**Kick-off: modular high-voltage home battery**

Households with solar panels want to use their own power in the evening, and many will want more storage later. We need a floor-standing, modular high-voltage battery that works with a separate inverter. It is a mid-priced product: cost matters, but safety and easy installation sell it. Plan for 10,000 basic stores a year.

**Energy and power**
- Basic store: at least 8.5 kWh nominal and 8 kW continuous.
- Extendable on the same spot to at least 25 kWh, in steps of at most 4 kWh.
- The inverter accepts 150 to 750 V DC, at every store size. It talks RS485 over an RJ45 lead. The building's earth lead has an M6 lug.

**Size and handling**
- Basic store, levelled: at most 700 mm wide, 1 m high and 280 mm from the wall to its front. The largest store may be 2.3 m high.
- Two people carry it in. Nothing they lift may exceed 45 kg.
- They should have it standing and connected within an hour.
- Floors may be out by 15 mm between corners.
- It must not tip. Installers use 6 mm hexagon-head screws in the wall.

**Surroundings**
- Garage, utility room or sheltered outside wall, -10 to 40 °C at full power.
- IP65 when installed.
- No continuous noise; it may stand beside a living room.

**Safety**
- The standard test finger must not reach a live part, even on a unit that stands alone.
- When units are joined, earth connects first; when they are separated, it parts last.
- The householder can disconnect both poles by hand, without tools.
- A short circuit must be cleared without help from the electronics.

The choice of processes and suppliers is open.

**Design reasoning**

**What the brief asks in numbers**

Lithium iron phosphate cells give 3.2 V nominal, about 3.0 V empty and 3.65 V full. Sixty 50 Ah cells in series give 60 × 3.2 × 50 = 9.6 kWh, at 180 to 219 V. At 50 A the empty string still gives 180 × 50 = 9.0 kW.

Nine modules of 20 cells hold 28.8 kWh and reach 9 × 20 × 3.65 = 657 V, so one set of parts serves every store size. The basic store weighs 130 kg. Six more modules add about 2,165 N, so the feet share 1,275 + 2,165 = 3.4 kN, or 0.86 kN each.

**Dividing the store**

1. **Liftable tiers.** A single cabinet would weigh 130 kg against a limit of 45 kg. I use a plinth, three 3.2 kWh modules and a control unit on top. With about 18 kg for plinth and control unit, a module weighs (130 - 18) / 3 = 37 kg.

2. **Twenty small cells in a module.** With 100 Ah cells, a 4 kWh step holds only 12. Three such modules give 36 × 3.2 = 115 V, below the inverter's 150 V.

3. **Two rows of cells on their sides.** One row of 20 would be 20 × 41 - 1 = 819 mm long. Two rows of upright cells would be 2 × 148 = 296 mm deep. Both exceed the limits. On their sides, with poles facing a central aisle, two rows of ten fit a 610 × 240 mm housing. The right end stays free for the connector.

**Stacking without loading the seals**

4. **Weight goes through steel.** If a tier stood on the lid below, its weight would bend that lid between its screws and squeeze the gasket unevenly. Instead, the drawn floor pan has a 1.5 mm rim that bears on the top frame below. The rim's area is about 2,400 mm², so 3.4 kN gives 1.4 N/mm².

5. **Posts find the way.** Four 13.6 mm posts enter 14.4 mm blind seats. Their tips enter 5.5 mm before the connector's shroud reaches its plug. Each module has two 10 mm steel handles, which disappear into drawn pockets in the tier above. The control unit's lid has two as well: carried by its housing, it could crush fingers under its rim as it is lowered.

6. **Feet and wall.** M14 feet extend 20 mm and are locked by nuts. Each module and the control unit has a bracket with two downward-open slots, which drops over two wall screws and holds the tier 10 mm off the wall. With a bracket on the control unit only, the stack would stand loose until that is on.

**Joining 657 V by lowering a box**

7. **A blind-mating connector.** Leads plugged by hand would mean two poles, earth and signals at each of ten joints. Here a floating socket on top of the plinth and of each module meets a plug under the next floor. A link in the plinth closes the string's lower end, and a return lead in every module brings the other pole up. That costs a lead per module but leaves no outside cable between tiers.

8. **Contact order.** When a tier is lifted, the signal pins part within 3.5 mm and open the interlock loop. Power parts at 4.5 mm and earth at 7 mm. Signals lead power by only 1 mm, so a quick lift could draw an arc: the control unit needs a bolt that holds it to its wall screws and whose release opens the loop first. Until then, protection against a quick lift is missed; the bolt's form, its switch and a sealed way in for the wires have to be worked out.

9. **No reachable copper.** The sleeves lie 3.5 mm behind 6.5 mm openings. The power pins stand in 11.7 mm wells, with a 4.5 mm moulded cap on each tip. A 6 mm copper pin carries 50 / 28.3 = 1.8 A/mm².

**Holding and cooling the cells**

10. **Pressed rows.** Foam pads separate the cells. Hollow aluminium end plates and two welded stainless hoops keep each row pressed. Four M6 bolts fix a row to two steel cross beams; a hat-shaped beam supports the cells between them.

11. **Bars that give.** The aluminium bars from cell to cell, 24 × 2 mm, carry 50 / 48 = 1.0 A/mm². A hump in each gives way as the cells swell.

12. **The walls are the radiator.** A fan makes continuous noise, and openings for its air would break the seal. Cell bottoms press on 3 mm silicone pads against the long walls. A module loses an estimated 45 W. Its 0.31 m² of wall, at about 10 W/m²K, then rises 45 / (0.31 × 10) = 15 K. The back sees only a narrow air gap, partly filled by the wall bracket, so this needs a test. The other 0.20 m² alone would rise 45 / (0.20 × 10) = 23 K in steady running, to 63 °C on a 40 °C day. The cells' limit must be asked of their maker, and how far a full discharge heats them worked out.

**Switching off and clearing faults**

13. **Three independent breaks.** A two-pole 63 A, 800 V breaker sits behind a latched flap on the left side. Two contactors drop when the interlock opens. An 80 A main fuse and one fuse per module clear short circuits alone. The breaker is rated for 6 kA and the fuses for 20 kA, against an estimated 2.5 kA.

14. **Live parts behind the breaker.** Contactors, main fuse and shunt stay live with the breaker off, so a clear guard covers them under the top lid.

**Keeping water out**

15. **Welded shells, foam at the openings.** Skin, back, pan and frame are welded tight and powder-coated. Lid gaskets go from 3 to 2 mm, a 33% squeeze, and the heads of blind nuts stop them there. A softer 5 mm ring round each connector is pressed to 3.5 mm by the tier above.

**Making it, at 10,000 stores a year**

- *Skins:* 1.5 mm DC01, laser-cut and folded. Joints lie at the rear.
- *Floor pans, handle pockets, port well:* drawn; 40,000 pans a year pay for the tools. Walls need generous radii.
- *Lids, frames, backs, links:* blanked flat.
- *Beams, ledges, brackets, cell bars:* progressive dies, with constant thickness and simple bends.
- *Cross beams and end plates:* sawn from tube and extrusion, then drilled.
- *Posts, seats, foot stems:* cold-headed. Contacts are headed, then turned where they mate.
- *Connector housings:* PBT-GF30 V0, injection-moulded. Bar carriers and switch box are PC-ABS V0. Their deep walls have draft and rounded roots.
- *Gaskets, cell and heat pads, liners, guard:* cut on steel-rule dies.
- *Bought:* cells, breaker, fuses, contactors, precharge parts, converter, ports, vents, contact bands, signal inserts and fasteners.

**Putting it together**

1. Weld the housings, press in the earth studs and coat; then fit the vents.
2. Stack, press and strap each row. Fit carrier, bars and sensing strip; weld; cover.
3. Fit the plug in the floor.
4. Lower the front row, then the rear row; push each against its wall and bolt it down.
5. Fit row link, fuse and leads, then the bridge with socket and monitor board. Close the lid and fit the wall bracket.
6. In the control unit, fit ports, switch box and chassis; clamp the leads into the breaker, then fit it; wire the rest; fit guard, lid and wall bracket.
7. In the plinth, fit socket, link, sealing cup and feet.
8. On site, level the plinth and drill all the wall holes. Then, tier by tier, put in two wall screws, lower the tier over them and tighten them. Screws put in higher up too early would catch the brackets of the lower tiers.

**Check against the brief**

- Energy: met, 9.6 kWh, in 3.2 kWh steps to 28.8 kWh.
- Power: met by calculation, 9.0 kW at the lowest voltage; lead and contact temperatures to be tested.
- Inverter voltage: met, 180 to 657 V over all sizes.
- RS485 and M6 earth: met, by an RJ45 port and an M6 stud in the right side.
- Width: met, 612.5 mm over the switch cover, without the plugged-in leads.
- Depth: met, 250 mm from the wall.
- Height: met, 874 + 40 = 914 mm with handles on the control unit, or 934 mm with the feet fully out; nine modules reach 2,074 mm.
- Heaviest lift: met, about 37 kg.
- One-hour installation: to be tested.
- Uneven floor: met, 20 mm of travel.
- Tipping: a bracket holds each module and the control unit, so the stack is also held while it grows; the 9 mm slots take the installers' 6 mm screws on large washers; the wall fixing is to be tested on site.
- Full power at 40 °C: to be tested. Cold running at -10 °C: missed for charging, since these cells must not be charged at full power below 0 °C and there is no heater; discharging is to be tested. Each module needs a heater on its cells; its power, supply and overheat cut-out have to be worked out.
- IP65: to be tested.
- Noise: met; there is no fan or pump.
- Test finger: to be tested on a separated module.
- Earth order: met with the tier held level, 2.5 mm ahead of power; a tilted lift is to be tested. Tipped about its front edge, a tier would part earth when the string pin has risen only 7 × 83 / 138 = 4.2 mm, before that pin parts. Unless the posts prove to stop such a tilt, the earth pin must be longer.
- Disconnection by hand: met, both poles.
- Short circuit: ratings suffice; clearing to be tested.
- Cost: not costed.

**Trade-offs I accept**

- The cell balancers share wires with the voltage measurement, so a cell may read up to an estimated 0.1 V low during hard balancing. The first module must show this. A low reading can hide overcharging, so the monitor board must pause balancing while it measures, and balancing takes a little longer. That pause is still to be programmed.
- In a series string, one failed module stops the store.
- The ninth module is lifted to over 1.6 m, which calls for a lifting aid. From the fourth module on, a store must be supplied with a hoist that takes the handles. It isn't in the model yet; its reach, footing and hooks have to be worked out. It has to lift every tier that goes higher than 114 + 3 × 190 = 684 mm, where the basic store's control unit stands.

- The guard doesn't cover everything that stays live. The power lugs on the control unit's plug, the precharge resistor's outer terminal and the master board's voltage input lie beside it, so work there starts with the control unit lifted off the stack. A heat-shrink sleeve covers the resistor's terminal. For the lugs and the voltage input, protection against touch is missed: they need insulating covers, whose shape between the leads has to be worked out.
- Grinding the long cut edges is slow at this volume; through-feed brushing would be faster, but it also rounds the edges that are butt-welded, so those welds must be tried first.

My model below still lacks five changes, and I won't release it without them: the control unit's bolt, the insulating covers, the hoist and the pause in balancing keep people from harm, and the heater meets the brief.

design.py (build123d, millimetres) builds the pieces and their assembly, and ends with product, the parts list, where each made piece names the folder of its shop programs. Its other words: bodies: what moves as one, the first standing still; joins: how the copies of a body hold; joints: a tree, each at 0 in the pose drawn; flexible: thin and springy; stops: copies that meet at the end of a range; order: each copy with the way it comes from, and how far; show: about six seconds of the product at work; set: formed after fitting; carries: the load of its use; yearly: how many are made in a year; spec: the ratings, loads, sizes and flows of such a product; drives: what moves each axis; tools: tool points with their payload; harnesses: wires and cables with their ends, holds and runs, cut to length. Part 1 of 4:

FILE: design.py
"""Stackable high-voltage home battery, 9.6 kWh: a base, three 64 V modules and a control unit."""
from collections import defaultdict
from itertools import pairwise
from math import copysign, radians, sqrt, tan

from build123d import *


# Tower
WIDTH, DEPTH, BEVEL = 610, 240, 36
FOOT_H, PLINTH_H, PITCH, SEAM = 54, 60, 190, 2
MODULES = 3
BASE_TOP = FOOT_H + PLINTH_H
CONTROL_Z = BASE_TOP + MODULES * PITCH
HEIGHT = CONTROL_Z + PITCH
RATED_AMPS = 50
LIFT = 120  # a tier is free of handles, posts and contacts after 45

# Sheet, mouldings and fastenings
WALL, PLATE, THICK_PLATE = 1.5, 2, 2.5  # each is also its own inside bend radius
EDGE_BREAK = 0.3  # ground at 45 degrees on the housings' cut edges that a hand meets
DRAW_R, DIE_R, WELD_LAND = 4.5, 3, 6  # drawn pieces
DRAFT, FINE_DRAFT, MOULD_WALL, ROOT_R = 1, 0.5, 2, 0.5
CLEAR = {3: 3.2, 4: 4.5, 5: 5.5, 6: 6.6}
PILOT, TAPPING_CLEAR, BOSS_D = 2.8, 3.8, 7.5  # for 3.5 tapping screws
COLLAR_L = 4  # M4 thread in thick plate and its drawn collar together
FOAM, SQUEEZED = 3, 2  # gaskets, free and fitted
CORD, CORD_FITTED = 1.5, 1.2  # O-rings
BOARD, STANDOFF_D, STANDOFF_H, LUG = 1.6, 4.2, 8, 1
CLINCH = (5.4, 7.9, 2)  # shank, body and height of an M4 clinch nut
NUT_AF, NUT_FLANGE_D, NUT_FLANGE_T, FLANGE_NUT_H = 10, 14.2, 1.2, 6  # DIN 6923 M6
SEALED_NUT_D, SEALED_HEAD_D, SEALED_NUT_L = 6, 8, 8
BEAM_NUT_D, BEAM_NUT_HEAD, BEAM_NUT_L = 9, 1.5, 9.5
SEAL_WASHER = 1
POWER_LUG, SMALL_LUG = (16, 6.6, 8), (11, 4, 5)  # DIN 46234: from the hole to the barrel's end, barrel across and long

# Housing of a tier; z = 0 is the face that it stands on
BACK_R, RETURN = 10, 25  # the skin wraps round the rear corners
BACK_Y = DEPTH / 2 - WALL
MODULE_RIMS = [(SEAM, 0), (PITCH, 0)]  # height and inset of the open edges of skin and back; welded edges stay square
CONTROL_RIMS, PLINTH_RIMS = [*MODULE_RIMS, (PITCH, WALL)], [(0, 0), (0, WALL), (PLINTH_H, 0)]
RECESS, PAN_R = 12, 6  # room under the floor for the lid below
FLOOR_Z = RECESS + WALL
OPENING_INSET, LID_INSET, SCREW_INSET = 20, 4.5, 12
LID_TOP = SQUEEZED + PLATE
SCREW_X, SCREW_Y = WIDTH / 2 - SCREW_INSET, DEPTH / 2 - SCREW_INSET
LID_SCREWS = [(s * x, y) for s in (-1, 1) for x, y in (
    (53, -SCREW_Y), (158, -SCREW_Y), (264, -SCREW_Y), (SCREW_X, -79), (SCREW_X, 15), (288, SCREW_Y), (172, SCREW_Y), (57, SCREW_Y))]
HANDLE_X, HANDLE_SPAN, HANDLE_D, HANDLE_H, HANDLE_R, HANDLE_TAP = 277, 100, 10, 40, 15, 10
HANDLES = [(-HANDLE_X, 0), (HANDLE_X, 0)]
HANDLE_SCREWS = [(x, s * HANDLE_SPAN / 2) for x, _ in HANDLES for s in (-1, 1)]
POCKET_W, POCKET_DEPTH, POCKET_TAPER = 22, 32, 6
POSTS = [(x, y) for x in (-268, 268) for y in (-77, 77)]
POST_D, POST_L, POST_SPIGOT, POST_TIP_D, POST_LEAD_IN = 13.6, 30, 6, 5, 4.5  # the posts lead the connector's shroud
SEAT_BORE, SEAT_D, SEAT_DEPTH = 14.4, 18, 23
VENT_AT, VENT_HOLE, BREATHER_HOLE, VENT_THREAD_L = (260, 100), 20.3, 12.3, 8  # x, z; M20 and M12 x 1.5 gland holes
EARTH_STUDS = [(222, 56), (252, 150)]  # x, z on the back panel: for plug and socket
EARTH_STUD_D, EARTH_NUT_H = 6, 5.2  # ISO 4032 M6
TIE_MOUNT_H, LEAD_D, LOOM_D = 5, 6.6, 5

# Cell row; X along it, Y up, Z from the cells' tops toward the aisle between the rows
CELLS, CELL_T, CELL_W, CELL_H = 10, 40, 148, 97  # 50 Ah prismatic cell
POLE_Y, POLE_H, POLE_SEAT, VENT = 55, 3, (22, 24), (26, 14)
PAD_GAP, PAD, END_LINER, SIDE_LINER, HEAT_PAD = 1, 1.5, 0.5, 1, 3
CELL_PITCH = CELL_T + PAD_GAP
CELL_XS = [(i - (CELLS - 1) / 2) * CELL_PITCH for i in range(CELLS)]
STACK_L = CELLS * CELL_PITCH - PAD_GAP
END_T, END_SKIN, END_R, END_PORTS = 16, 3, 3, (0, -46, 46)
END_X = STACK_L / 2 + END_LINER + END_T / 2
ROW_L, ROW_H = 2 * END_X + END_T, CELL_W + 2 * SIDE_LINER
STRAP_W, STRAP_T, STRAP_OFF, BOLT_OFF, BOLT_L = 16, 1, 32, 15, 160
CROSS_BEAM_L, CROSS_BEAM_W, CROSS_BEAM_T, CROSS_BEAM_R = 226, 20, 2, 3
BEAM_L, BEAM_W, BEAM_H, BEAM_T, BEAM_OVERALL = 2 * END_X - CROSS_BEAM_W - 6, 54, 10, 1, 80
ROW_PAD_W, ROW_PAD = 44, 2  # squeezed to 1.5
ROW_X = -32  # leaves the right end for the connector bay
ROW_Y = BACK_Y - HEAT_PAD - CELL_H
ROW_Z = FLOOR_Z + BEAM_H + BEAM_NUT_HEAD + ROW_H / 2
BEAM_Y = ROW_Y + CELL_H / 2
BEAM_NUTS = [(0, y + off) for y in (-BEAM_Y, BEAM_Y) for off in (-BOLT_OFF, BOLT_OFF)]
BAR_L, BAR_W, BAR_T, LINK_W, SIGHT_HOLE = 63, 24, 2, 16, 3
HUMP_H, HUMP_CREST, HUMP_ANGLE, TAP_OFF = 2.5, 4, 30, 11
CELL_BARS = [((a + b) / 2, POLE_Y if i % 2 else -POLE_Y) for i, (a, b) in enumerate(pairwise(CELL_XS))]
TAPS = [(x - copysign(TAP_OFF, x), y) for x, y in CELL_BARS] + [(CELL_XS[0], POLE_Y), (CELL_XS[-1], POLE_Y)]
BAR_TOP = POLE_H + BAR_T
TAG_OFF, TAG_Y, TAG_W, TAG_L = 18, 48, 18, 26  # the row's M6 terminals
TAG_X, TAG_Z = ROW_L / 2 + TAG_OFF, STRAP_OFF - CELL_H / 2
TAG_ROOT, TAG_RELIEF, END_BAR_NECK = 7, 6, 20
CARRIER_SCREWS = [(x, y) for x in (-END_X, END_X) for y in END_PORTS[:2]]
CARRIER_H, CARRIER_RIB, DIVIDER_L, DIVIDER_Y, MICA = 8.5, 1.5, 33, 57, 0.5
CARRIER_L, BAR_EARS, BAR_EAR_Y, PLUG_NOTCH = 458, (2 * TAG_X + TAG_W + 4, 28, 2), 29, (70, 28, 2)
STRIP, STRIP_RAIL_Y, LOOM_Y, LOOM_TIE_X = (400, 76), 22, -26, 224
STRIP_PEGS = [(s * 4 * CELL_PITCH, STRIP_RAIL_Y) for s in (-1, 1)]
TAB, TAB_Y = (6, 18, 0.3), 40

# A row's terminal; Y out from the end plate, z = 0 is the deck of its base
DECK_W, DECK_FRONT, DECK_T, DECK_Y = 23, 13, 2.5, TAG_Y - BAR_T - NUT_FLANGE_T
APRON_W, APRON_H, APRON_T, APRON_RIB, APRON_RIB_X = 32, 19, 3.4, 1.8, 5.8
APRON_SCREWS = [(-12, -13), (12, -13)]  # x, z: one on each side of the strap
END_PLATE_PILOTS = [(DECK_Y + z, side * STRAP_OFF + x) for side in (-1, 1) for x, z in APRON_SCREWS]
NUT_CUP_D, TERMINAL_NUT_H, BIMETAL, CONTACT_D = 17, 12, 1, 15
NUT_CUP_DEPTH = TERMINAL_NUT_H - NUT_FLANGE_T + 0.5
HOOD, HOOD_H, HOOD_T, HOOD_DRAFT, LUG_WINDOW = (22, 22, 1.2), 15.5, 1.5, 2, 9
TONGUES, BARB, BARB_L = [(-7, 3.6, 0), (7, 3.6, 0), (0, 7, 180)], 0.6, 2  # x, width and side
CATCH_Z = -DECK_T - 0.2

# The terminals in a module; the fuse spans the front row's plus end
TERMINAL_X, TERMINAL_Y, TERMINAL_Z = ROW_X + TAG_X, ROW_Y - TAG_Z, ROW_Z + TAG_Y + BIMETAL
MODULE_FUSE_SPAN = 2 * STRAP_OFF
LINK_TERMINALS = [(ROW_X - TAG_X, side * TERMINAL_Y) for side in (-1, 1)]
MINUS_TERMINAL, FUSE_TERMINAL, PLUS_TERMINAL = ((TERMINAL_X, y) for y in (TERMINAL_Y, -TERMINAL_Y, -TERMINAL_Y - MODULE_FUSE_SPAN))
MINUS_TIE, RETURN_TIE = (60, 82), (230, 105)  # y, z on the rear row's end plate; x, z on the back panel

# Stack connector; z = 0 is the face between two tiers
CONNECTOR_X = 235
STRING_Y, SIGNAL_Y, EARTH_Y, RETURN_Y, RETAINER_Y = -37, -7, 18, 37, 52
CONTACTS = [(0, STRING_Y), (0, RETURN_Y), (0, EARTH_Y)]
RETAINER_SCREWS = [(0, -RETAINER_Y), (0, RETAINER_Y)]
SHROUD, SHROUD_H, FLOAT = (26, 120, 5), 26, 0.8
FLANGE_T, SOCKET_FLANGE, PLUG_FLANGE = 2.5, (44, 138, 6), (48, 170, 6)
PLUG_SCREWS = [(x, y) for x in (-14, 14) for y in (-76, 76)]
PLUG_FACE = RECESS - SQUEEZED - FLANGE_T
PLUG_ROOF = SHROUD_H + 1
STACK_SEAL, STACK_SEAL_OFF, STACK_SEAL_W = 5, 3, 6  # squeezed to 3.5
PLUG_WINDOW = 3.2  # round the shroud
PIN_D, PIN_L, EARTH_LEAD, SLEEVE_D, SLEEVE_L = 6, 16.5, 2.5, 8.2, 25  # the power pins wipe 4.5
CAP_L, CAP_LAND, CAP_TIP_D = 4.5, 2.5, 3.5
ANCHOR_D, ANCHOR_L, ANCHOR_NECK_D, ANCHOR_NECK_L = 3.2, 2.7, 2.4, 1.5  # on the pin's tip, inside its cap
BAND_D, BAND_L, BAND_LIP, BAND_PLAY = 6.7, 8, 1, 0.2
PIN_LEAD_IN, BREAK, SLEEVE_BORE, SLEEVE_DEPTH, SLEEVE_MOUTH = (0.8, 2), 0.2, 6.2, 16, 0.4
EARTH_PIN_L = PIN_L + EARTH_LEAD + PIN_LEAD_IN[1]
TAIL_TAP, TAIL_DRILL = 8.5, 10
HEX_AF, NEST_D, NEST_H, TAIL_D, TAIL_H, RETAINER_T = 10, 15, 4.7, 9, 13.5, 2
TUBE_D, PIN_WELL_D, PIN_WELL_BORE = 11.2, 15.5, 11.7  # the socket's tubes enter the plug's wells
PLUG_LEAD_IN, PIN_WELL_SETBACK = 1.2, 1.5  # the shroud centres the socket before its tubes reach the wells
INSERT, INSERT_TAIL, SIGNAL_PITCH, SIGNAL_WAYS = (11, 23, 1.5), 10, 3, (2, 6)
BRIDGE_DROP, BRIDGE_W, BRIDGE_L, BRIDGE_WEB_L, BRIDGE_WEB_H = 5, 48, 192, 140, 100  # the web ends short of the lid's seats
BRIDGE_LIP, BRIDGE_LIP_X = 12, -32  # leaves the earth lead room to bend
BRIDGE_SCREW_X, BRIDGE_SCREW_Y = 12, 88
BRIDGE_SCREWS = [(x, y) for x in (-BRIDGE_SCREW_X, BRIDGE_SCREW_X) for y in (-BRIDGE_SCREW_Y, BRIDGE_SCREW_Y)]
LEDGE_W, LEDGE_L, LEDGE_H = 44, 40, 22
MONITOR, MONITOR_DROP, BOARD_MARGIN = (136, 80), 56, 5
BRIDGE_TIE_Z, SIGNAL_PINS = -15, (1, 3, 4, 6)  # the loop takes the insert's outer pins
LOOM_PLUG_X, LINK_PLUG_X = 32, 5.3  # along the monitor board's lower edge

# Base
FOOT_X, FOOT_Y, FOOT_TRAVEL = 270, 80, 20
FEET = [(x, y) for x in (-FOOT_X, FOOT_X) for y in (-FOOT_Y, FOOT_Y)]
FOOT_THREAD, FOOT_PITCH, FOOT_AF, LOCK_NUT_H = 14, 2, 21, 12.8  # M14, ISO 4032
SOLE_D, SOLE_H, CUP_D, CUP_SHOULDER, CUP_TOP, CUP_TOP_D, HEX_TOP = 50, 2, 48, 18, 28.5, 14, 41
CUP_T, DISC_D, DISC_T, DISC_Z, SPIGOT_D, STEM_TOP, WELD_NUT_H = 1, 43, 4, 14, 8, 89, 11
PAD_BORE = 16  # clears the stem's rivet head
RELIEF_D = 11.5  # lets the lock nut run down to the hexagon
CHANNEL_W, CHANNEL_H, CHANNEL_T = 50, 22, 3
BASE_LID_SCREWS = LID_SCREWS[1::2]  # the base's lid has no gasket to press
LINK_CUP, LINK_BAY, LINK_BAY_X, LINK_CUP_H = (50, 144, 8), (140, 104, 8), -30, 30
LINK_CUP_STUDS = [(0, -81), (0, 81), (-109, 0)]  # from the connector's middle
LINK_CUP_EAR, GUSSET_SPAN, GUSSET_L, STOP_D = (22, 18, 3), 13, 10, 9
LINK_CUP_RIB, LINK_CUP_RIBS = (1.8, 14, 0.5), [(x, y) for x in (-12, 12) for y in (-63.5, 63.5)]
LINK_WINDOW, LINK_WINDOW_X = (70, 92, 4), -59  # in the cup's gasket, round the earth stud
BASE_EARTH_AT = (-82, EARTH_Y)

# Switch box in the left side; X toward the front, Y up, Z outward from the skin
COVER, COVER_PROUD, COVER_DROP = (170, 125, 8), 2.5, 20
SIDE_Y = 14  # middle of the flat of the side walls
TUB, LAND_Z, TUB_WALL, GROOVE, BOX_GASKET = (149, 104, 1.2), -7, 1.6, 1, 1.5
WELL, WELL_X, WELL_Z = (122, 86, 5), 4, -26
WELL_BACK, BOSS_Z = WELL_Z - MOULD_WALL, -36
FLAP_T, FLAP_GAP, KNUCKLE_R, KNUCKLE_L, HINGE_PIN = 3, 0.5, 4.5, 12, 3
HINGE_GAP, FLAP_SWING = 2.2, 112  # the building's wall meets the flap at 108 and spares its hinge
SEAL_RIB_OFF, SEAL_RIB_W, DISH_D = 2.8, 1.5, 28
SEAL_RIB_Z = LAND_Z + SQUEEZED - 0.2  # allows for the hinge's play and the flap's bow
HINGE_PIN_L, HINGE_CHAMFER = TUB[1] + 2 * TUB_WALL, 0.3
HINGE_BORE, KNUCKLE_BORE, KNUCKLE_BORE_Y = HINGE_PIN + 0.15, HINGE_PIN + 0.25, TUB[1] / 2 - FLAP_GAP - KNUCKLE_L - 2
RING_SEAT_D, RING_SEAT_Y = 6.3, TUB[1] / 2 - 0.1 - CORD_FITTED  # an O-ring in each knuckle seals the pin's hole
HINGE_X, HINGE_Z = HINGE_GAP + KNUCKLE_R - TUB[0] / 2, COVER_PROUD - KNUCKLE_R
LATCH_X, LATCH_FLOOR, LATCH_SHAFT, LATCH_SQUARE, CAM_Z, CAM_W = 42, -7, 11, 7.4, -14, 8
CAM_T, CAM_REACH, CAM_RAMP, LATCH_HUB_D = 3, 20, 1.2, 14
KNOB_D, KNOB_HUB, KNOB_WING, KNOB_WING_X = 22, 4.5, (6, 2.4), 7.7
KNOB_Z = LATCH_FLOOR + CORD_FITTED
KEEPER_X, KEEPER_Y, KEEPER_W = 58, 24, 12
KEEPER_SCREWS = [(KEEPER_X, -KEEPER_Y), (KEEPER_X, KEEPER_Y)]
CLAMP_X, CLAMP_Y, CLAMP_EDGE, CLAMP_W, CLAMP_H = 49, 40, 7, 18, 14
JACK_X, JACK_L = 81, 40  # opposite the box's gasket
JACKS = [(-JACK_X, CLAMP_Y), (JACK_X, CLAMP_Y)]
CLAMP_SCREWS = [(x, y) for y in (CLAMP_Y, -CLAMP_Y) for x in (-CLAMP_X, CLAMP_X)]
BUTTON_AT, BUTTON_HOLE, BUTTON_STROKE = (14, -18), 22.3, 2  # IEC 60947-5-1 22 mm hole
SWITCH_L, SWITCH_TAB_PITCH = 30, 8
LEDS, LED_HOLE = [(12, 4 + 4.5 * i) for i in range(6)], 3.1
LED_D = LED_HOLE - 0.3  # the light guide's pegs; the play takes up the pitch error of two mouldings
LED_BOARD, LED_BOARD_AT, LED_SCREWS = (44, 30), (27, 15), [(23, 6), (43, 24)]
LED_PLUG_Y = -6
BREAKER_X, BREAKER_W, BREAKER_FLOOR, BREAKER_POLES = -29, 45, -88, (4.5, -13.5)
DEVICE_H, SHOULDER, NOSE, NOSE_TOP, MOUTH_Z = 90, 44, 45, 68, 22  # DIN 43880 modular device
AUXILIARY_X, AUXILIARY_PITCH = 18, 12
TOGGLE_Z, TOGGLE_W, TOGGLE_THROW = 64, 30, 60
RAIL_W, RAIL_H, RAIL_TROUGH, RAIL_T, RAIL_L, RAIL_SLOT = 35, 7.5, 27, 1, 75, 25  # EN 60715 hat rail

# Control unit
TOP_LID, TOP_HOLE, TOP_SINK = 3, 5, 9
CONTROL_FRAME_TOP = PITCH - TOP_LID - SQUEEZED
PORT_WELL, PORT_DEPTH, PORT_Z, PORT_HOLE = (140, 90, 16), 28, 112, 20.3  # M20 x 1.5 gland holes
DC_PORTS, PORT_EARTH, DC_PORT_TAIL = [(-42, -20), (0, -20)], (42, -20), 20
DATA_PORTS, DATA_PORT_TAIL = [(x, 20) for x in (-42, 0, 42)], 20  # inverter, link in, link out
CHASSIS, CHASSIS_BOSS_H, CHASSIS_LIP = (446, 196), 12, 11
CHASSIS_Z = FLOOR_Z + CHASSIS_BOSS_H + WALL
CHASSIS_SCREWS = [(x, y) for x in (-245, -125, 182) for y in (-86, 86)]
LANES, CONTACTOR_X, CONTACTOR_EARS, CONTACTOR_POLE = (26, 70), -20, 26, 11  # y of plus and minus
INSULATOR_X, INSULATOR_H, FUSE_SPAN = 62, 60, 78
BAR_X = (CONTACTOR_X + CONTACTOR_POLE + INSULATOR_X) / 2
COIL_EXIT, SHUNT_TAP, SHUNT_TAP_H = (21, 30), 22, 8
LIVE_Z = CHASSIS_Z + INSULATOR_H + BAR_T
RELAY_AT, RELAY_EARS = (-88, 66), [(-23, 0), (23, 0)]
RELAY_H, RELAY_TABS = 32, [(x, y) for y in (-8, 8) for x in (-10, 10)]  # contacts in front, coil behind
RESISTOR_PIN = (32, 9)  # x, z
RESISTOR_AT, RESISTOR_EARS = (-88, 30), [(-20, -11), (20, 11)]
CONVERTER_AT, CONVERTER_EARS = (-180, -48), [(-60, 0), (60, 0)]
CONVERTER_BLOCK_X, CONVERTER_H, CONVERTER_PITCH = 46, 36, 12  # input at the right
CONVERTER_REMOTE = (-40, 33, 14)  # mouth of its on/off terminals
HOLDER_AT, HOLDER_W, END_STOP_W = (-52, -52), 35, 5
MASTER, MASTER_AT = (160, 80), (94, -55)
MASTER_PLUGS = {"supply": (-25, -34), "panel": (-12, -34), "coils": (-15, 34), "lamps": (15, -34), "link": (75, -12), "shunt": (-54, 20),
                "voltage": (-75, -13.5), "inverter": (17, 31), "link in": (39, 31), "link out": (61, 31)}  # J1 onward
BRACKET_W, BRACKET_OFF, BRACKET_H, BRACKET_FOOT, BRACKET_SCREWS = 92, 5, 149, 40, [(30, -30), (30, 30)]
TIE_SHELF, SHELF_TIE_X, LEAD_WINDOW, LEAD_WINDOW_AT = 22, 14, (34, 30, 6), (10, 22.5)
BRACKET_AT = (RAIL_H - BREAKER_FLOOR - WIDTH / 2, SIDE_Y - BREAKER_X)
BOX_Z = PITCH - COVER_DROP - COVER[1] / 2
TIES, SLANT_TIE = [(x, -3) for x in (-110, 25, 160)], (-155, 22)
COIL_TIES, SENSE_TIE, SHUNT_TIE, BRACKET_TIE = [(24, 48), (-50, 48)], (-15, -24), (101, 30), (-31, 118)
GUARD, GUARD_AT, GUARD_H, GUARD_T, GUARD_TIE_X = (282, 94, 6), (29, 49), 85, 2, -100
GUARD_POSTS = [(x, y) for x in (-50, 162) for y in (12, 86)]
WALL_TIES, WALL_TIE_Z = (45, -75, -195), 105
WALL_GAP, WALL_SLOTS, WALL_BRACKET_W, WALL_BRACKET_H, WALL_BRACKET_KNEE = 10, 230, 260, 54, 90
WALL_SLOT, WALL_SLOT_LEAD_IN = (74, 9), 4  # for two DIN 571 hexagon screws of 6 on ISO 7093 washers
WALL_SCREW_XS, WALL_SCREW_Z = (-80, 0, 80), 160
WALL_SCREWS = [(x, WALL_SCREW_Z) for x in WALL_SCREW_XS]
MODULE_WALL_SCREWS = [(x, 183) for x in WALL_SCREW_XS]  # their nuts lie between the rear row and the top frame

# Nets of the boards' connectors from pin 1 on
CELL_VOLTS, BALANCING_AMPS = 3.2, 0.5
LOOM_NETS = ["NTC1", "NTC2", "NTC0", *(f"C{k}" for k in range(CELLS + 1))]  # C0 is the row's minus
ROWS = ("REAR", "FRONT")  # in the order of the string
LINK_NETS = ["LOOP_OUT", "LINK_P", "LINK_M", "LOOP_BACK"]  # interlock loop and daisy chain
UP_LINK_NETS = ["LOOP_OUT", "UP_P", "UP_M", "LOOP_BACK", None]  # a spare way keys the plug
LED_NETS = ["+3V3", *(f"LED{k + 1}" for k in range(len(LEDS)))]
SUPPLY_NETS, PANEL_NETS = ["+24V", "GND"], ["V24", "ARMED", "ARMED", "START"]
COIL_NETS = ["COILS", "K_PLUS", "COILS", "K_MINUS", "COILS", "K_PRE"]
SHUNT_NETS, VOLTAGE_NETS, REMOTE_NETS = ["SHUNT_P", "SHUNT_N"], ["PACK", "K+"], ["REMOTE", "REMOTE_RETURN"]
DATA_NETS = {"inverter": {3: "GND", 7: "RS485_A", 8: "RS485_B"},
             **{f"link {way}": {1: "CAN_H", 2: "CAN_L", 3: "GND", 6: f"ID_{way.upper()}"} for way in ("in", "out")}}  # CAN as in CiA 303-1


def shifted(points, by):
    return [(x + by[0], y + by[1]) for x, y in points]


def row_nets(row):
    return [f"{row}_{net}" for net in LOOM_NETS]


def corners(size):
    """The four fixing holes of a board."""
    return [(a * (size[0] / 2 - BOARD_MARGIN), b * (size[1] / 2 - BOARD_MARGIN)) for a in (-1, 1) for b in (-1, 1)]


CONTACTOR_SCREWS = [(CONTACTOR_X + s * CONTACTOR_EARS, y) for y in LANES for s in (-1, 1)]
UNIT_SCREWS = CONTACTOR_SCREWS + shifted(RELAY_EARS, RELAY_AT) + shifted(RESISTOR_EARS, RESISTOR_AT) + shifted(CONVERTER_EARS, CONVERTER_AT)
UNIT_FLANGE = 3
HOLDER_RAIL_SCREWS = shifted([(0, -RAIL_SLOT), (0, RAIL_SLOT)], HOLDER_AT)
CHASSIS_NUTS = UNIT_SCREWS + HOLDER_RAIL_SCREWS + GUARD_POSTS + shifted(BRACKET_SCREWS, BRACKET_AT)
MASTER_HOLES = corners(MASTER) + [(0, y) for _, y in corners(MASTER)[:2]]
JACK_PEGS, JACK_PEG_D = [at for name in DATA_NETS for at in shifted([(-5.7, 0), (5.7, 0)], MASTER_PLUGS[name])], 3.45
INSULATORS = [(x, y) for x in (INSULATOR_X, INSULATOR_X + FUSE_SPAN) for y in LANES]

# Planes in a tier, each with z pointing out of its wall
SWITCH_SIDE = Plane((-WIDTH / 2, SIDE_Y, BOX_Z), x_dir=(0, -1, 0), z_dir=(-1, 0, 0))
PORT_SIDE = Plane((WIDTH / 2 - WALL, SIDE_Y, PORT_Z), x_dir=(0, 1, 0), z_dir=(1, 0, 0))
PORT_FLOOR = PORT_SIDE.offset(-PORT_DEPTH)
# The back panel's outer face, with z pointing inward
BACK_FACE = Plane.XZ.offset(-DEPTH / 2)
# Backs of the connector halves, with z pointing toward the leads
PLUG_BACK = Plane.XY.offset(PLUG_ROOF + FLANGE_T)
SOCKET_BACK = Plane((0, 0, -FLANGE_T), x_dir=(-1, 0, 0), z_dir=(0, 0, -1))
# The inner face of the bridge's long web, which carries the monitor board
BRIDGE_WEB = Plane((BRIDGE_W / 2 - PLATE, 0, -MONITOR_DROP), x_dir=(0, 1, 0), z_dir=(1, 0, 0))


# ---------------------------------------------------------------- Sketches that several pieces share

def level(z):
    return Plane.XY.offset(z)


def plan_corners(inset=0):
    """The tower's outline from above, anticlockwise from the rear left corner."""
    x, y, bevel = WIDTH / 2 - inset, DEPTH / 2 - inset, BEVEL - inset * (2 - sqrt(2))
    return [(-x, y), (-x, bevel - y), (bevel - x, -y), (x - bevel, -y), (x, bevel - y), (x, y)]


def plan(inset, front_r, z=0):
    with BuildSketch(level(z)) as outline:
        Polygon(*plan_corners(inset), align=None)
        fillet(outline.vertices().filter_by(lambda v: v.Y < 0), front_r)
        fillet(outline.vertices().filter_by(lambda v: v.Y > 0), max(BACK_R - inset, front_r))
    return outline.sketch


def rounded(size, grow=0, plane=Plane.XY, at=((0, 0),)):
    """Rectangles of size (x, y, corner radius), grown all round."""
    with BuildSketch(plane) as outline:
        with Locations(*at):
            RectangleRounded(size[0] + 2 * grow, size[1] + 2 * grow, max(size[2] + grow, 0.5))
    return outline.sketch


def discs(d, at=((0, 0),), plane=Plane.XY):
    with BuildSketch(plane) as outline:
        with Locations(*at):
            Circle(d / 2)
    return outline.sketch


def slots(length, width, at=((0, 0),), plane=Plane.XY, turn=90):
    with BuildSketch(plane) as outline:
        with Locations(*at):
            SlotOverall(length, width, rotation=turn)
    return outline.sketch


def tie_slots(places, plane=Plane.XY, turn=0, length=8):
    """A pair of slots at each place, for a tie round wires that run along them."""
    with BuildSketch(plane) as outline:
        with Locations(*[Pos(x, y) * Rot(0, 0, turn) for x, y in places]):
            with GridLocations(0, 10, 1, 2):
                SlotOverall(length, 3)
    return outline.sketch


def hexagons(across_flats, at=((0, 0),), plane=Plane.XY):
    with BuildSketch(plane) as outline:
        with Locations(*at):
            RegularPolygon(across_flats / 2, 6, major_radius=False)
    return outline.sketch


def profile(*points, plane=Plane.XZ):
    with BuildSketch(plane) as outline:
        Polygon(*points, align=None)
    return outline.sketch


def bent(points, t, plane=Plane.XY, radii=None):
    """The section of a sheet t thick that lies left of the line through points; inside radii of t unless given."""
    line = [Vector(p) for p in points]
    normals = [(b - a).normalized().rotate(Axis.Z, 90) for a, b in pairwise(line)]
    mitres = [normals[0], *((m + n) / (1 + m.dot(n)) for m, n in pairwise(normals)), normals[-1]]
    other = [p + m * t for p, m in zip(line, mitres)]
    with BuildSketch(plane) as section:
        Polygon(*line, *other[::-1], align=None)
        for i, (m, n) in enumerate(pairwise(normals), 1):
            inside, outside = (other[i], line[i]) if m.cross(n).Z > 0 else (line[i], other[i])
            r = radii[i - 1] if radii else t
            fillet(section.vertices().sort_by_distance(inside)[0], r)
            fillet(section.vertices().sort_by_distance(outside)[0], r + t)
    return section.sketch


def flat_at(part, z):
    """The largest level face of a part at height z."""
    return part.faces().filter_by(Plane.XY).filter_by(lambda f: abs(f.center().Z - z) < 0.01).sort_by(SortBy.AREA)[-1]


def round_roots(part, *heights, r=ROOT_R):
    """Fillets the feet of the walls, ribs and bosses that stand on the level faces at these heights."""
    for z in heights:
        floors = part.faces().filter_by(Plane.XY).filter_by(lambda f: abs(f.center().Z - z) < 0.01)
        fillet([edge for floor in floors for edge in floor.edges() if part.solid().distance_to(edge @ 0.5 + floor.normal_at() * 0.2) < 0.05], r)


def pierce(sketch, reach=200):
    """Cuts a sketch through the part that is being built, to both sides of its plane."""
    extrude(sketch, reach, both=True, mode=Mode.SUBTRACT)


def hex_chamfers(across_flats, z0, z1):
    """The outline that, turned about z, breaks a hexagon's corners at 30 degrees."""
    r, rise = across_flats / 2 - 0.1, across_flats / 10 * tan(radians(30))
    return profile((0, z0), (r, z0), (r + across_flats / 10, z0 + rise), (r + across_flats / 10, z1 - rise), (r, z1), (0, z1))


# ---------------------------------------------------------------- Housings

def skin(z0, z1):
    ends = WIDTH / 2 - RETURN
    with BuildPart() as part:
        section = bent([(-ends, DEPTH / 2), *plan_corners(), (ends, DEPTH / 2)], WALL, level(z0), [BACK_R - WALL, *[WALL] * 4, BACK_R - WALL])
        extrude(section, z1 - z0)
    return part.part


def break_skin(blank, rims):
    with BuildPart() as part:
        add(blank)
        for z, inset in rims:
            outline = plan(inset, 2 * WALL - inset, z).wire()
            chamfer([edge for edge in flat_at(part, z).edges() if outline.distance_to(edge @ 0.5) < 0.01], EDGE_BREAK)
    return part.part


def make_module_skin():
    return break_skin(skin(SEAM, PITCH), MODULE_RIMS)


def make_plinth_skin():
    return break_skin(skin(0, PLINTH_H), PLINTH_RIMS)


def control_skin_blank():
    with BuildPart() as part:
        add(skin(SEAM, PITCH))
        pierce(rounded(TUB, TUB_WALL + 0.3, SWITCH_SIDE), 5)
        pierce(rounded(PORT_WELL, plane=PORT_SIDE), 5)
    return part.part


def make_control_skin():
    with BuildPart() as part:
        add(break_skin(control_skin_blank(), CONTROL_RIMS))
        chamfer(part.faces().sort_by(Axis.X)[-1].inner_wires()[0].edges(), EDGE_BREAK)  # the mouth of the port well
    return part.part


def back_panel(z0, z1):
    """Butt-welded between the skin's returns; drawn flat, with y for the height"""
    with BuildPart() as part:
        with BuildSketch():
            with Locations((0, (z0 + z1) / 2)):
                Rectangle(WIDTH - 2 * RETURN, z1 - z0)
        extrude(amount=WALL)
    return part.part


def break_back(blank, rims):
    with BuildPart() as part:
        add(blank)
        chamfer([part.edges().sort_by_distance((0, *rim))[0] for rim in rims], EDGE_BREAK)
    return part.part


def module_back_blank():
    with BuildPart() as part:
        add(back_panel(SEAM, PITCH))
        pierce(discs(VENT_HOLE, [VENT_AT]))
        pierce(discs(SEALED_NUT_D, MODULE_WALL_SCREWS))
        pierce(discs(EARTH_STUD_D, EARTH_STUDS))
    return part.part


def make_module_back():
    return break_back(module_back_blank(), MODULE_RIMS)


def control_back_blank():
    with BuildPart() as part:
        add(back_panel(SEAM, PITCH))
        pierce(discs(BREATHER_HOLE, [VENT_AT]))
        pierce(discs(EARTH_STUD_D, EARTH_STUDS[:1]))
        pierce(discs(SEALED_NUT_D, WALL_SCREWS))
    return part.part


def make_control_back():
    return break_back(control_back_blank(), CONTROL_RIMS)


def make_plinth_back():
    return break_back(back_panel(0, PLINTH_H), PLINTH_RIMS)


def make_floor_pan():
    """Its rim stands below the skin, carries the tier and is the bottom of the seam."""
    with BuildPart() as part:
        extrude(plan(WALL, PAN_R), FLOOR_Z)
        extrude(plan(2 * WALL, PAN_R - WALL), RECESS, mode=Mode.SUBTRACT)
        fillet(flat_at(part, RECESS).edges(), DIE_R)
        fillet(flat_at(part, FLOOR_Z).edges(), DIE_R + WALL)
        mouth = POCKET_W + 2 * (DIE_R + WALL)
        pierce(slots(HANDLE_SPAN + mouth, mouth, HANDLES))
        pierce(rounded(SHROUD, PLUG_WINDOW, at=[(CONNECTOR_X, 0)]))
        pierce(discs(SEALED_NUT_D, shifted(PLUG_SCREWS, (CONNECTOR_X, 0))))
        pierce(discs(POST_SPIGOT, POSTS))
    return part.part


def drawn_cup(outline, depth, taper=0):
    """A flanged cup, open downward; outline(grow) is its inside, grown all round."""
    with BuildPart() as part:
        extrude(outline(WALL + DIE_R + WELD_LAND), WALL)
        extrude(outline(WALL), depth + WALL, taper=taper)
        extrude(outline(0), depth, taper=taper, mode=Mode.SUBTRACT)
        fillet(flat_at(part, depth).edges(), DRAW_R)
        fillet(flat_at(part, depth + WALL).edges(), DRAW_R + WALL)
        fillet(flat_at(part, WALL).inner_wires()[0].edges(), DIE_R)
        fillet(flat_at(part, 0).inner_wires()[0].edges(), DIE_R + WALL)
    return part.part


def make_handle_pocket():
    """Takes the handle of the tier below"""
    return drawn_cup(lambda grow: slots(HANDLE_SPAN + POCKET_W + 2 * grow, POCKET_W + 2 * grow), POCKET_DEPTH, POCKET_TAPER)


def make_port_well():
    """Sinks the ports into the right side; z points inward, so x is mirrored"""
    with BuildPart() as part:
        add(drawn_cup(lambda grow: rounded(PORT_WELL, grow), PORT_DEPTH))
        pierce(discs(PORT_HOLE, [(-x, y) for x, y in DC_PORTS + DATA_PORTS]))
        pierce(discs(EARTH_STUD_D, [(-PORT_EARTH[0], PORT_EARTH[1])]))
    return part.part


def top_frame_blank():
    with BuildPart() as part:
        extrude(plan(WALL, WALL), PLATE)
        pierce(plan(OPENING_INSET, 6))
        pierce(discs(SEALED_NUT_D, LID_SCREWS))
    return part.part


def make_top_frame():
    """Fingers reach under the edge of its opening; its outer edge is welded."""
    with BuildPart() as part:
        add(top_frame_blank())
        chamfer(flat_at(part, 0).inner_wires().sort_by(SortBy.LENGTH)[-1].edges(), EDGE_BREAK)
    return part.part


def make_lid_gasket():
    with BuildPart() as part:
        extrude(plan(LID_INSET, 5), FOAM)
        pierce(plan(OPENING_INSET, 6))
        pierce(discs(SEALED_HEAD_D + 0.4, LID_SCREWS))
    return part.part


def stacking_lid(screws):
    with BuildPart() as part:
        extrude(plan(LID_INSET, 5), PLATE)
        pierce(discs(CLEAR[4], screws))
        pierce(discs(SEAT_D + 0.1, POSTS))
        pierce(rounded(SHROUD, 2 * FLOAT, at=[(CONNECTOR_X, 0)]))
    return part.part


def make_module_lid():
    with BuildPart() as part:
        add(stacking_lid(LID_SCREWS))
        pierce(discs(CLEAR[5], HANDLE_SCREWS))
    return part.part


def make_top_lid():
    """Lies flush inside the control unit's rim"""
    with BuildPart() as part:
        extrude(plan(WALL + 0.5, 2), TOP_LID)
        chamfer(flat_at(part, TOP_LID).edges(), EDGE_BREAK)
        pierce(discs(CLEAR[5], HANDLE_SCREWS))
        with Locations(*[(x, y, TOP_LID) for x, y in LID_SCREWS]):
            CounterSinkHole(TOP_HOLE / 2, TOP_SINK / 2, counter_sink_angle=90)  # ISO 10642 M4
    return part.part


def make_beam():
    """Stiffens the floor under a row, whose cells lie on it"""
    leg, top = BEAM_W / 2 - BEAM_T, BEAM_H - BEAM_T
    with BuildPart() as part:
        hat = bent([(-BEAM_OVERALL / 2, 0), (-leg, 0), (-leg, top), (leg, top), (leg, 0), (BEAM_OVERALL / 2, 0)], BEAM_T, Plane.YZ)
        extrude(hat, BEAM_L / 2, both=True)
    return part.part


def make_cross_beam():
    """Lies under the end plates of both rows, and takes their weight to the long walls"""
    section = (CROSS_BEAM_W, BEAM_H, CROSS_BEAM_R)
    with BuildPart() as part:
        extrude(rounded(section, plane=Plane.XZ), CROSS_BEAM_L / 2, both=True)
        pierce(rounded(section, -CROSS_BEAM_T, Plane.XZ))
        pierce(discs(BEAM_NUT_D, BEAM_NUTS))
    return part.part


def make_ledge():
    """Welded to a long wall at y = 0; the socket bridge lies on it"""
    holes = [(x, BRIDGE_SCREW_Y - BACK_Y) for x in (-BRIDGE_SCREW_X, BRIDGE_SCREW_X)]
    with BuildPart() as part:
        extrude(bent([(0, -LEDGE_H), (0, 0), (-LEDGE_L, 0)], THICK_PLATE, Plane.YZ), LEDGE_W / 2, both=True)
        extrude(discs(4 + THICK_PLATE, holes), -COLLAR_L)
        pierce(discs(4, holes))
    return part.part


def make_locating_post():
    r = POST_D / 2
    with BuildPart() as part:
        revolve(profile((0, -POST_L), (POST_TIP_D / 2, -POST_L), (r, POST_LEAD_IN - POST_L), (r, 0),
                        (POST_SPIGOT / 2, 0), (POST_SPIGOT / 2, WALL), (0, WALL)))
    return part.part


def make_locating_seat():
    """Closed below, so that the lid stays tight"""
    bore, r = SEAT_BORE / 2, SEAT_D / 2
    with BuildPart() as part:
        revolve(profile((0, -SEAT_DEPTH - 2), (r - 1, -SEAT_DEPTH - 2), (r, -SEAT_DEPTH - 1), (r, 0), (r + 2, 0), (r + 2, 2),
                        (bore + 1.5, 2), (bore, 0), (bore, -SEAT_DEPTH), (0, -SEAT_DEPTH)))
    return part.part


def make_handle():
    y, top = HANDLE_SPAN / 2, HANDLE_H - HANDLE_D / 2
    with BuildPart() as part:
        with BuildLine(Plane.YZ) as path:
            FilletPolyline((-y, 0), (-y, top), (y, top), (y, 0), radius=HANDLE_R)
        sweep(discs(HANDLE_D, [(0, -y)]), path.line)
        extrude(discs(5, [(0, -y), (0, y)]), HANDLE_TAP, mode=Mode.SUBTRACT)
        extrude(discs(4.2, [(0, -y), (0, y)]), HANDLE_TAP + 2.4, mode=Mode.SUBTRACT)
    return part.part


def make_wall_bracket():
    """Its ears drop over two wall screws as its tier is lowered; a spanner then tightens them from above"""
    step, bottom = WALL_GAP - SQUEEZED - PLATE, -WALL_BRACKET_H / 2
    ear = [(WALL_BRACKET_KNEE, 0), (WALL_BRACKET_KNEE + step, step), (WALL_BRACKET_W / 2, step)]
    with BuildPart() as part:
        extrude(bent([*((-x, y) for x, y in ear[::-1]), *ear], PLATE), WALL_BRACKET_H / 2, both=True)
        pierce(discs(CLEAR[4], [(x, 0) for x in WALL_SCREW_XS], Plane.XZ))
        pierce(slots(*WALL_SLOT, [(s * WALL_SLOTS / 2, bottom) for s in (-1, 1)], Plane.XZ))
        chamfer(part.edges(Select.NEW).filter_by(Axis.Y).group_by(Axis.Z)[0], WALL_SLOT_LEAD_IN)
    return part.part


# ---------------------------------------------------------------- Base

def make_base_lid():
    """Lies as high as a module's lid, and carries the seats and the return connector"""
    with BuildPart() as part:
        add(stacking_lid(BASE_LID_SCREWS))
        pierce(discs(4, shifted(LINK_CUP_STUDS, (CONNECTOR_X, 0))))
        pierce(discs(EARTH_STUD_D, shifted([BASE_EARTH_AT], (CONNECTOR_X, 0))))
    return part.part


def make_right_foot_channel():
    """Runs from the back to the bevel; its outer leg stops short of the bevel"""
    x, flat = CHANNEL_W / 2, CHANNEL_W / 2 - 2 * CHANNEL_T
    corner = plan_corners(WALL)[3][0] - FOOT_X
    with BuildPart() as part:
        extrude(bent([(-x, CHANNEL_H), (-x, 0), (x, 0), (x, CHANNEL_H)], CHANNEL_T, Plane.XZ), BACK_Y, both=True)
        pierce(profile((corner - 1, -BACK_Y), (x, -BACK_Y), (x, x - corner - BACK_Y), (flat, x - corner - BACK_Y),
                       (flat, flat - corner - BACK_Y), (corner + 1, 1 - BACK_Y), plane=Plane.XY))
        pierce(discs(FOOT_THREAD + 1, [(0, -FOOT_Y), (0, FOOT_Y)]))
    return part.part


def make_left_foot_channel():
    with BuildPart() as part:
        add(make_right_foot_channel())
        mirror(about=Plane.YZ, mode=Mode.REPLACE)
    return part.part


def make_foot_stem():
    r, neck = FOOT_THREAD / 2, CUP_TOP + 0.5
    with BuildPart() as part:
        extrude(hexagons(FOOT_AF, plane=level(neck)), HEX_TOP - neck)
        revolve(hex_chamfers(FOOT_AF, neck, HEX_TOP), mode=Mode.INTERSECT)
        revolve(profile((0, CUP_TOP), (r, CUP_TOP), (r, HEX_TOP), (RELIEF_D / 2, HEX_TOP), (RELIEF_D / 2, HEX_TOP + FOOT_PITCH),
                        (r, HEX_TOP + FOOT_PITCH), (r, STEM_TOP - 1.5), (r - 1.5, STEM_TOP), (0, STEM_TOP)))
        # the spigot, riveted over under the disc
        revolve(profile((0, DISC_Z - 2), (4.5, DISC_Z - 2), (5.5, DISC_Z - 1), (5.5, DISC_Z), (SPIGOT_D / 2, DISC_Z), (SPIGOT_D / 2, CUP_TOP), (0, CUP_TOP)))
    return part.part


def make_foot_cup():
    r, flare = CUP_D / 2, tan(radians(25))
    with BuildPart() as part:
        revolve(bent([(SOLE_D / 2 + flare, SOLE_H - 1), (r, SOLE_H + (SOLE_D / 2 - r) / flare), (r, CUP_SHOULDER),
                      (CUP_TOP_D / 2, CUP_TOP), (SPIGOT_D / 2 + 0.1, CUP_TOP)], CUP_T, Plane.XZ, [2, 2, 2]))
        split(bisect_by=level(SOLE_H))
    return part.part


def make_foot_disc():
    """Spreads the load from the cup's cone onto the pad"""
    with BuildPart() as part:
        extrude(discs(DISC_D), DISC_T)
        pierce(discs(SPIGOT_D + 0.2))
    return part.part


def make_foot_pad():
    r, bore = CUP_D / 2 - CUP_T - 0.1, PAD_BORE / 2
    with BuildPart() as part:
        revolve(profile((bore, 0), (SOLE_D / 2, 0), (SOLE_D / 2, SOLE_H), (r, SOLE_H), (r, DISC_Z), (bore, DISC_Z)))
        fillet(flat_at(part, 0).outer_wire().edges(), 0.8)
    return part.part


def link_cup_outline(grow, z=0):
    with BuildSketch(level(z)) as outline:
        Rectangle(LINK_CUP[0] + 2 * grow, LINK_CUP[1] + 2 * grow)
        with Locations((LINK_BAY_X, 0)):
            Rectangle(LINK_BAY[0] + 2 * grow, LINK_BAY[1] + 2 * grow)
        by_distance = outline.vertices().sort_by_distance((0, 0, 0))
        hollow, outer = by_distance[:4], [tuple(v) for v in by_distance[4:]]
        fillet(hollow, 4 - grow)
        fillet([outline.vertices().sort_by_distance(p)[0] for p in outer], LINK_CUP[2] + grow)
    return outline.sketch


def make_link_cup():
    """Seals the base's socket and link from below, and carries the socket on four ribs"""
    floor, seat = MOULD_WALL - LINK_CUP_H, -FLANGE_T - NEST_H - RETAINER_T
    root, toe = -LINK_CUP_EAR[0] / 2, -FLANGE_T - 1
    with BuildPart() as ear:  # reaches along x from the wall
        extrude(rounded(LINK_CUP_EAR), -FLANGE_T)
        extrude(rounded((GUSSET_L + 2, 1.5, 0), plane=level(-FLANGE_T), at=[(root + GUSSET_L / 2 + 1.5, s * GUSSET_SPAN / 2) for s in (-1, 1)]),
                -GUSSET_L, taper=FINE_DRAFT)
        pierce(profile((0, toe), (root + 3, toe - GUSSET_L), (-root, toe - GUSSET_L), (-root, toe)))
        extrude(discs(STOP_D), SQUEEZED)  # limits the gasket's squeeze
        round_roots(ear, 0)
    with BuildPart() as part:
        extrude(link_cup_outline(0), -LINK_CUP_H, taper=DRAFT)
        fillet(flat_at(part, -LINK_CUP_H).edges(), MOULD_WALL + ROOT_R)
        with Locations(*[Pos(*at) * Rot(0, 0, turn) for at, turn in zip(LINK_CUP_STUDS, (-90, 90, 180))]):
            add(ear.part)
        fillet(part.edges(Select.NEW).filter_by(lambda e: e.bounding_box().size.Z > GUSSET_L / 2), ROOT_R + 0.1)  # where the gussets meet the wall
        extrude(link_cup_outline(-MOULD_WALL), floor, taper=DRAFT, mode=Mode.SUBTRACT)
        extrude(rounded(LINK_CUP_RIB, plane=level(floor), at=LINK_CUP_RIBS), seat - floor, taper=FINE_DRAFT)
        fillet(part.edges(Select.NEW).filter_by(lambda e: e.length > seat - floor - 1), ROOT_R + 0.1)  # where the ribs meet the wall
        round_roots(part, floor, -FLANGE_T)
        pierce(discs(CLEAR[4], LINK_CUP_STUDS))
    return part.part


def make_link_cup_gasket():
    with BuildPart() as part:
        extrude(link_cup_outline(2), FOAM)
        pierce(rounded(SHROUD, 2 * FLOAT))
        pierce(rounded(LINK_WINDOW, at=[(LINK_WINDOW_X, 0)]))
    return part.part


def make_return_link():
    """Closes the string's lower end, passing round the earth contact"""
    half, clear, outward, inward = LINK_W / 2, 14, 10, 6
    front, rear = STRING_Y - outward, RETURN_Y + outward
    with BuildPart() as part:
        with BuildSketch() as outline:
            Polygon((-half, front), (clear + LINK_W, front), (clear + LINK_W, rear), (-half, rear),
                    (-half, RETURN_Y - inward), (clear, RETURN_Y - inward), (clear, STRING_Y + inward), (-half, STRING_Y + inward), align=None)
            fillet(outline.vertices(), 3)
        extrude(amount=BAR_T)
        pierce(discs(CLEAR[5], CONTACTS[:2]))
    return part.part


# ---------------------------------------------------------------- Cell rows

def make_cell():
    poles = [(0, -POLE_Y), (0, POLE_Y)]
    with BuildPart() as part:
        extrude(rounded((CELL_T, CELL_W, 2)), -CELL_H)
        with Locations(*poles):
            Box(*POLE_SEAT, 1, align=(Align.CENTER, Align.CENTER, Align.MIN))
            Box(18, 20, POLE_H, align=(Align.CENTER, Align.CENTER, Align.MIN))
        extrude(slots(*VENT), -0.6, mode=Mode.SUBTRACT)
    return part.part


def cut_sheet(length, width, t):
    with BuildPart() as part:
        extrude(rounded((length, width, 1)), t / 2, both=True)
    return part.part


def make_cell_pad():
    return cut_sheet(CELL_H - 5, CELL_W - 6, PAD)


def make_end_liner():
    return cut_sheet(CELL_H, ROW_H, END_LINER)


def make_side_liner():
    return cut_sheet(STACK_L, CELL_H, SIDE_LINER)


def make_heat_pad():
    """Insulates the cells' bottoms and leads their heat into the wall."""
    return cut_sheet(STACK_L, CELL_W, HEAT_PAD)

def make_row_pad():
    """Beds the row on its beam, between the straps."""
    return cut_sheet(BEAM_L, ROW_PAD_W, ROW_PAD)


def make_sensing_tab():
    return cut_sheet(*TAB)


def make_end_plate():
    """A hollow extrusion with a screw port in each web; the straps run over its rounded edges."""
    webs = [-ROW_H / 2 + 1.5, *sorted(END_PORTS), ROW_H / 2 - 1.5]
    with BuildPart() as part:
        with BuildSketch() as section:
            Rectangle(END_T, ROW_H)
            fillet(section.vertices().group_by(Axis.X)[-1], END_R)
            fillet(section.vertices().group_by(Axis.X)[0], 0.5)
            for low, high in pairwise(webs):
                with Locations((0, (low + high) / 2)):
                    RectangleRounded(END_T - 2 * END_SKIN, high - low - 6, 2, mode=Mode.SUBTRACT)
            with Locations((END_T / 2 - 2.5, DECK_Y + APRON_SCREWS[0][1])):
                RectangleRounded(4, 8, 1)  # thickens the wall for the terminal base's screws
            with Locations(*[(0, y) for y in END_PORTS]):
                Circle(PILOT / 2, mode=Mode.SUBTRACT)
                Rectangle(1.5, 4, align=(Align.CENTER, Align.MIN), mode=Mode.SUBTRACT)
        extrude(amount=CELL_H / 2, both=True)
        pierce(discs(CLEAR[6], [(0, -BOLT_OFF), (0, BOLT_OFF)], Plane.XZ))
        extrude(discs(PILOT, END_PLATE_PILOTS, Plane.YZ), END_T, mode=Mode.SUBTRACT)
    return part.part


def make_strap():
    """A hoop, butt-welded, that goes on while the row is pressed."""
    with BuildPart() as part:
        extrude(rounded((ROW_L, ROW_H, END_R), STRAP_T), STRAP_W / 2, both=True)
        pierce(rounded((ROW_L, ROW_H, END_R)))
    return part.part


def make_bar_carrier():
    """Insulates the cells' tops, parts the bars and carries the sensing strip; its ears lie behind the end bars."""
    edge, top = ROW_H / 2, level(MOULD_WALL)
    with BuildPart() as part:
        with BuildSketch():
            RectangleRounded(CARRIER_L, ROW_H, 2)
            with Locations((0, BAR_EAR_Y)):
                RectangleRounded(*BAR_EARS)
        extrude(amount=MOULD_WALL)
        extrude(rounded((ROW_L, CARRIER_RIB, 0.5), plane=top, at=[(0, 2 - edge), (0, edge - 2)]), CARRIER_H - MOULD_WALL, taper=DRAFT)
        dividers = [(x, -copysign(DIVIDER_Y, y)) for x, y in CELL_BARS]
        extrude(rounded((CARRIER_RIB, DIVIDER_L, 0.5), plane=top, at=dividers), CARRIER_H - MOULD_WALL, taper=DRAFT)
        extrude(rounded((STRIP[0], 3, 0.5), plane=top, at=[(0, -STRIP_RAIL_Y), (0, STRIP_RAIL_Y)]), BAR_TOP - BOARD - MOULD_WALL)
        extrude(discs(2.2, STRIP_PEGS, top), BAR_TOP - 1, taper=DRAFT)
        round_roots(part, MOULD_WALL)
        pierce(rounded((*POLE_SEAT, 0), 1, at=[(x, y) for x in CELL_XS for y in (-POLE_Y, POLE_Y)]))
        pierce(slots(VENT[0] + 2, VENT[1] + 2, [(x, 0) for x in CELL_XS]))
        pierce(slots(TAPPING_CLEAR + 1.6, TAPPING_CLEAR, CARRIER_SCREWS, turn=0))  # the row's length strays
        pierce(tie_slots([(-LOOM_TIE_X, LOOM_Y), (LOOM_TIE_X, LOOM_Y)], length=5))
    return part.part


def make_cell_bar():
    """The hump gives as the cells swell, and spares the welds."""
    end, crest = BAR_L / 2, HUMP_CREST / 2
    foot = crest + HUMP_H / tan(radians(HUMP_ANGLE))
    with BuildPart() as part:
        extrude(bent([(-end, 0), (-foot, 0), (-crest, HUMP_H), (crest, HUMP_H), (foot, 0), (end, 0)], BAR_T, Plane.XZ), BAR_W / 2, both=True)
        fillet(part.edges().filter_by(Axis.Z), 3)
        pierce(discs(SIGHT_HOLE, [(-CELL_PITCH / 2, 0), (CELL_PITCH / 2, 0)]))  # the welding camera finds the poles through these
    return part.part
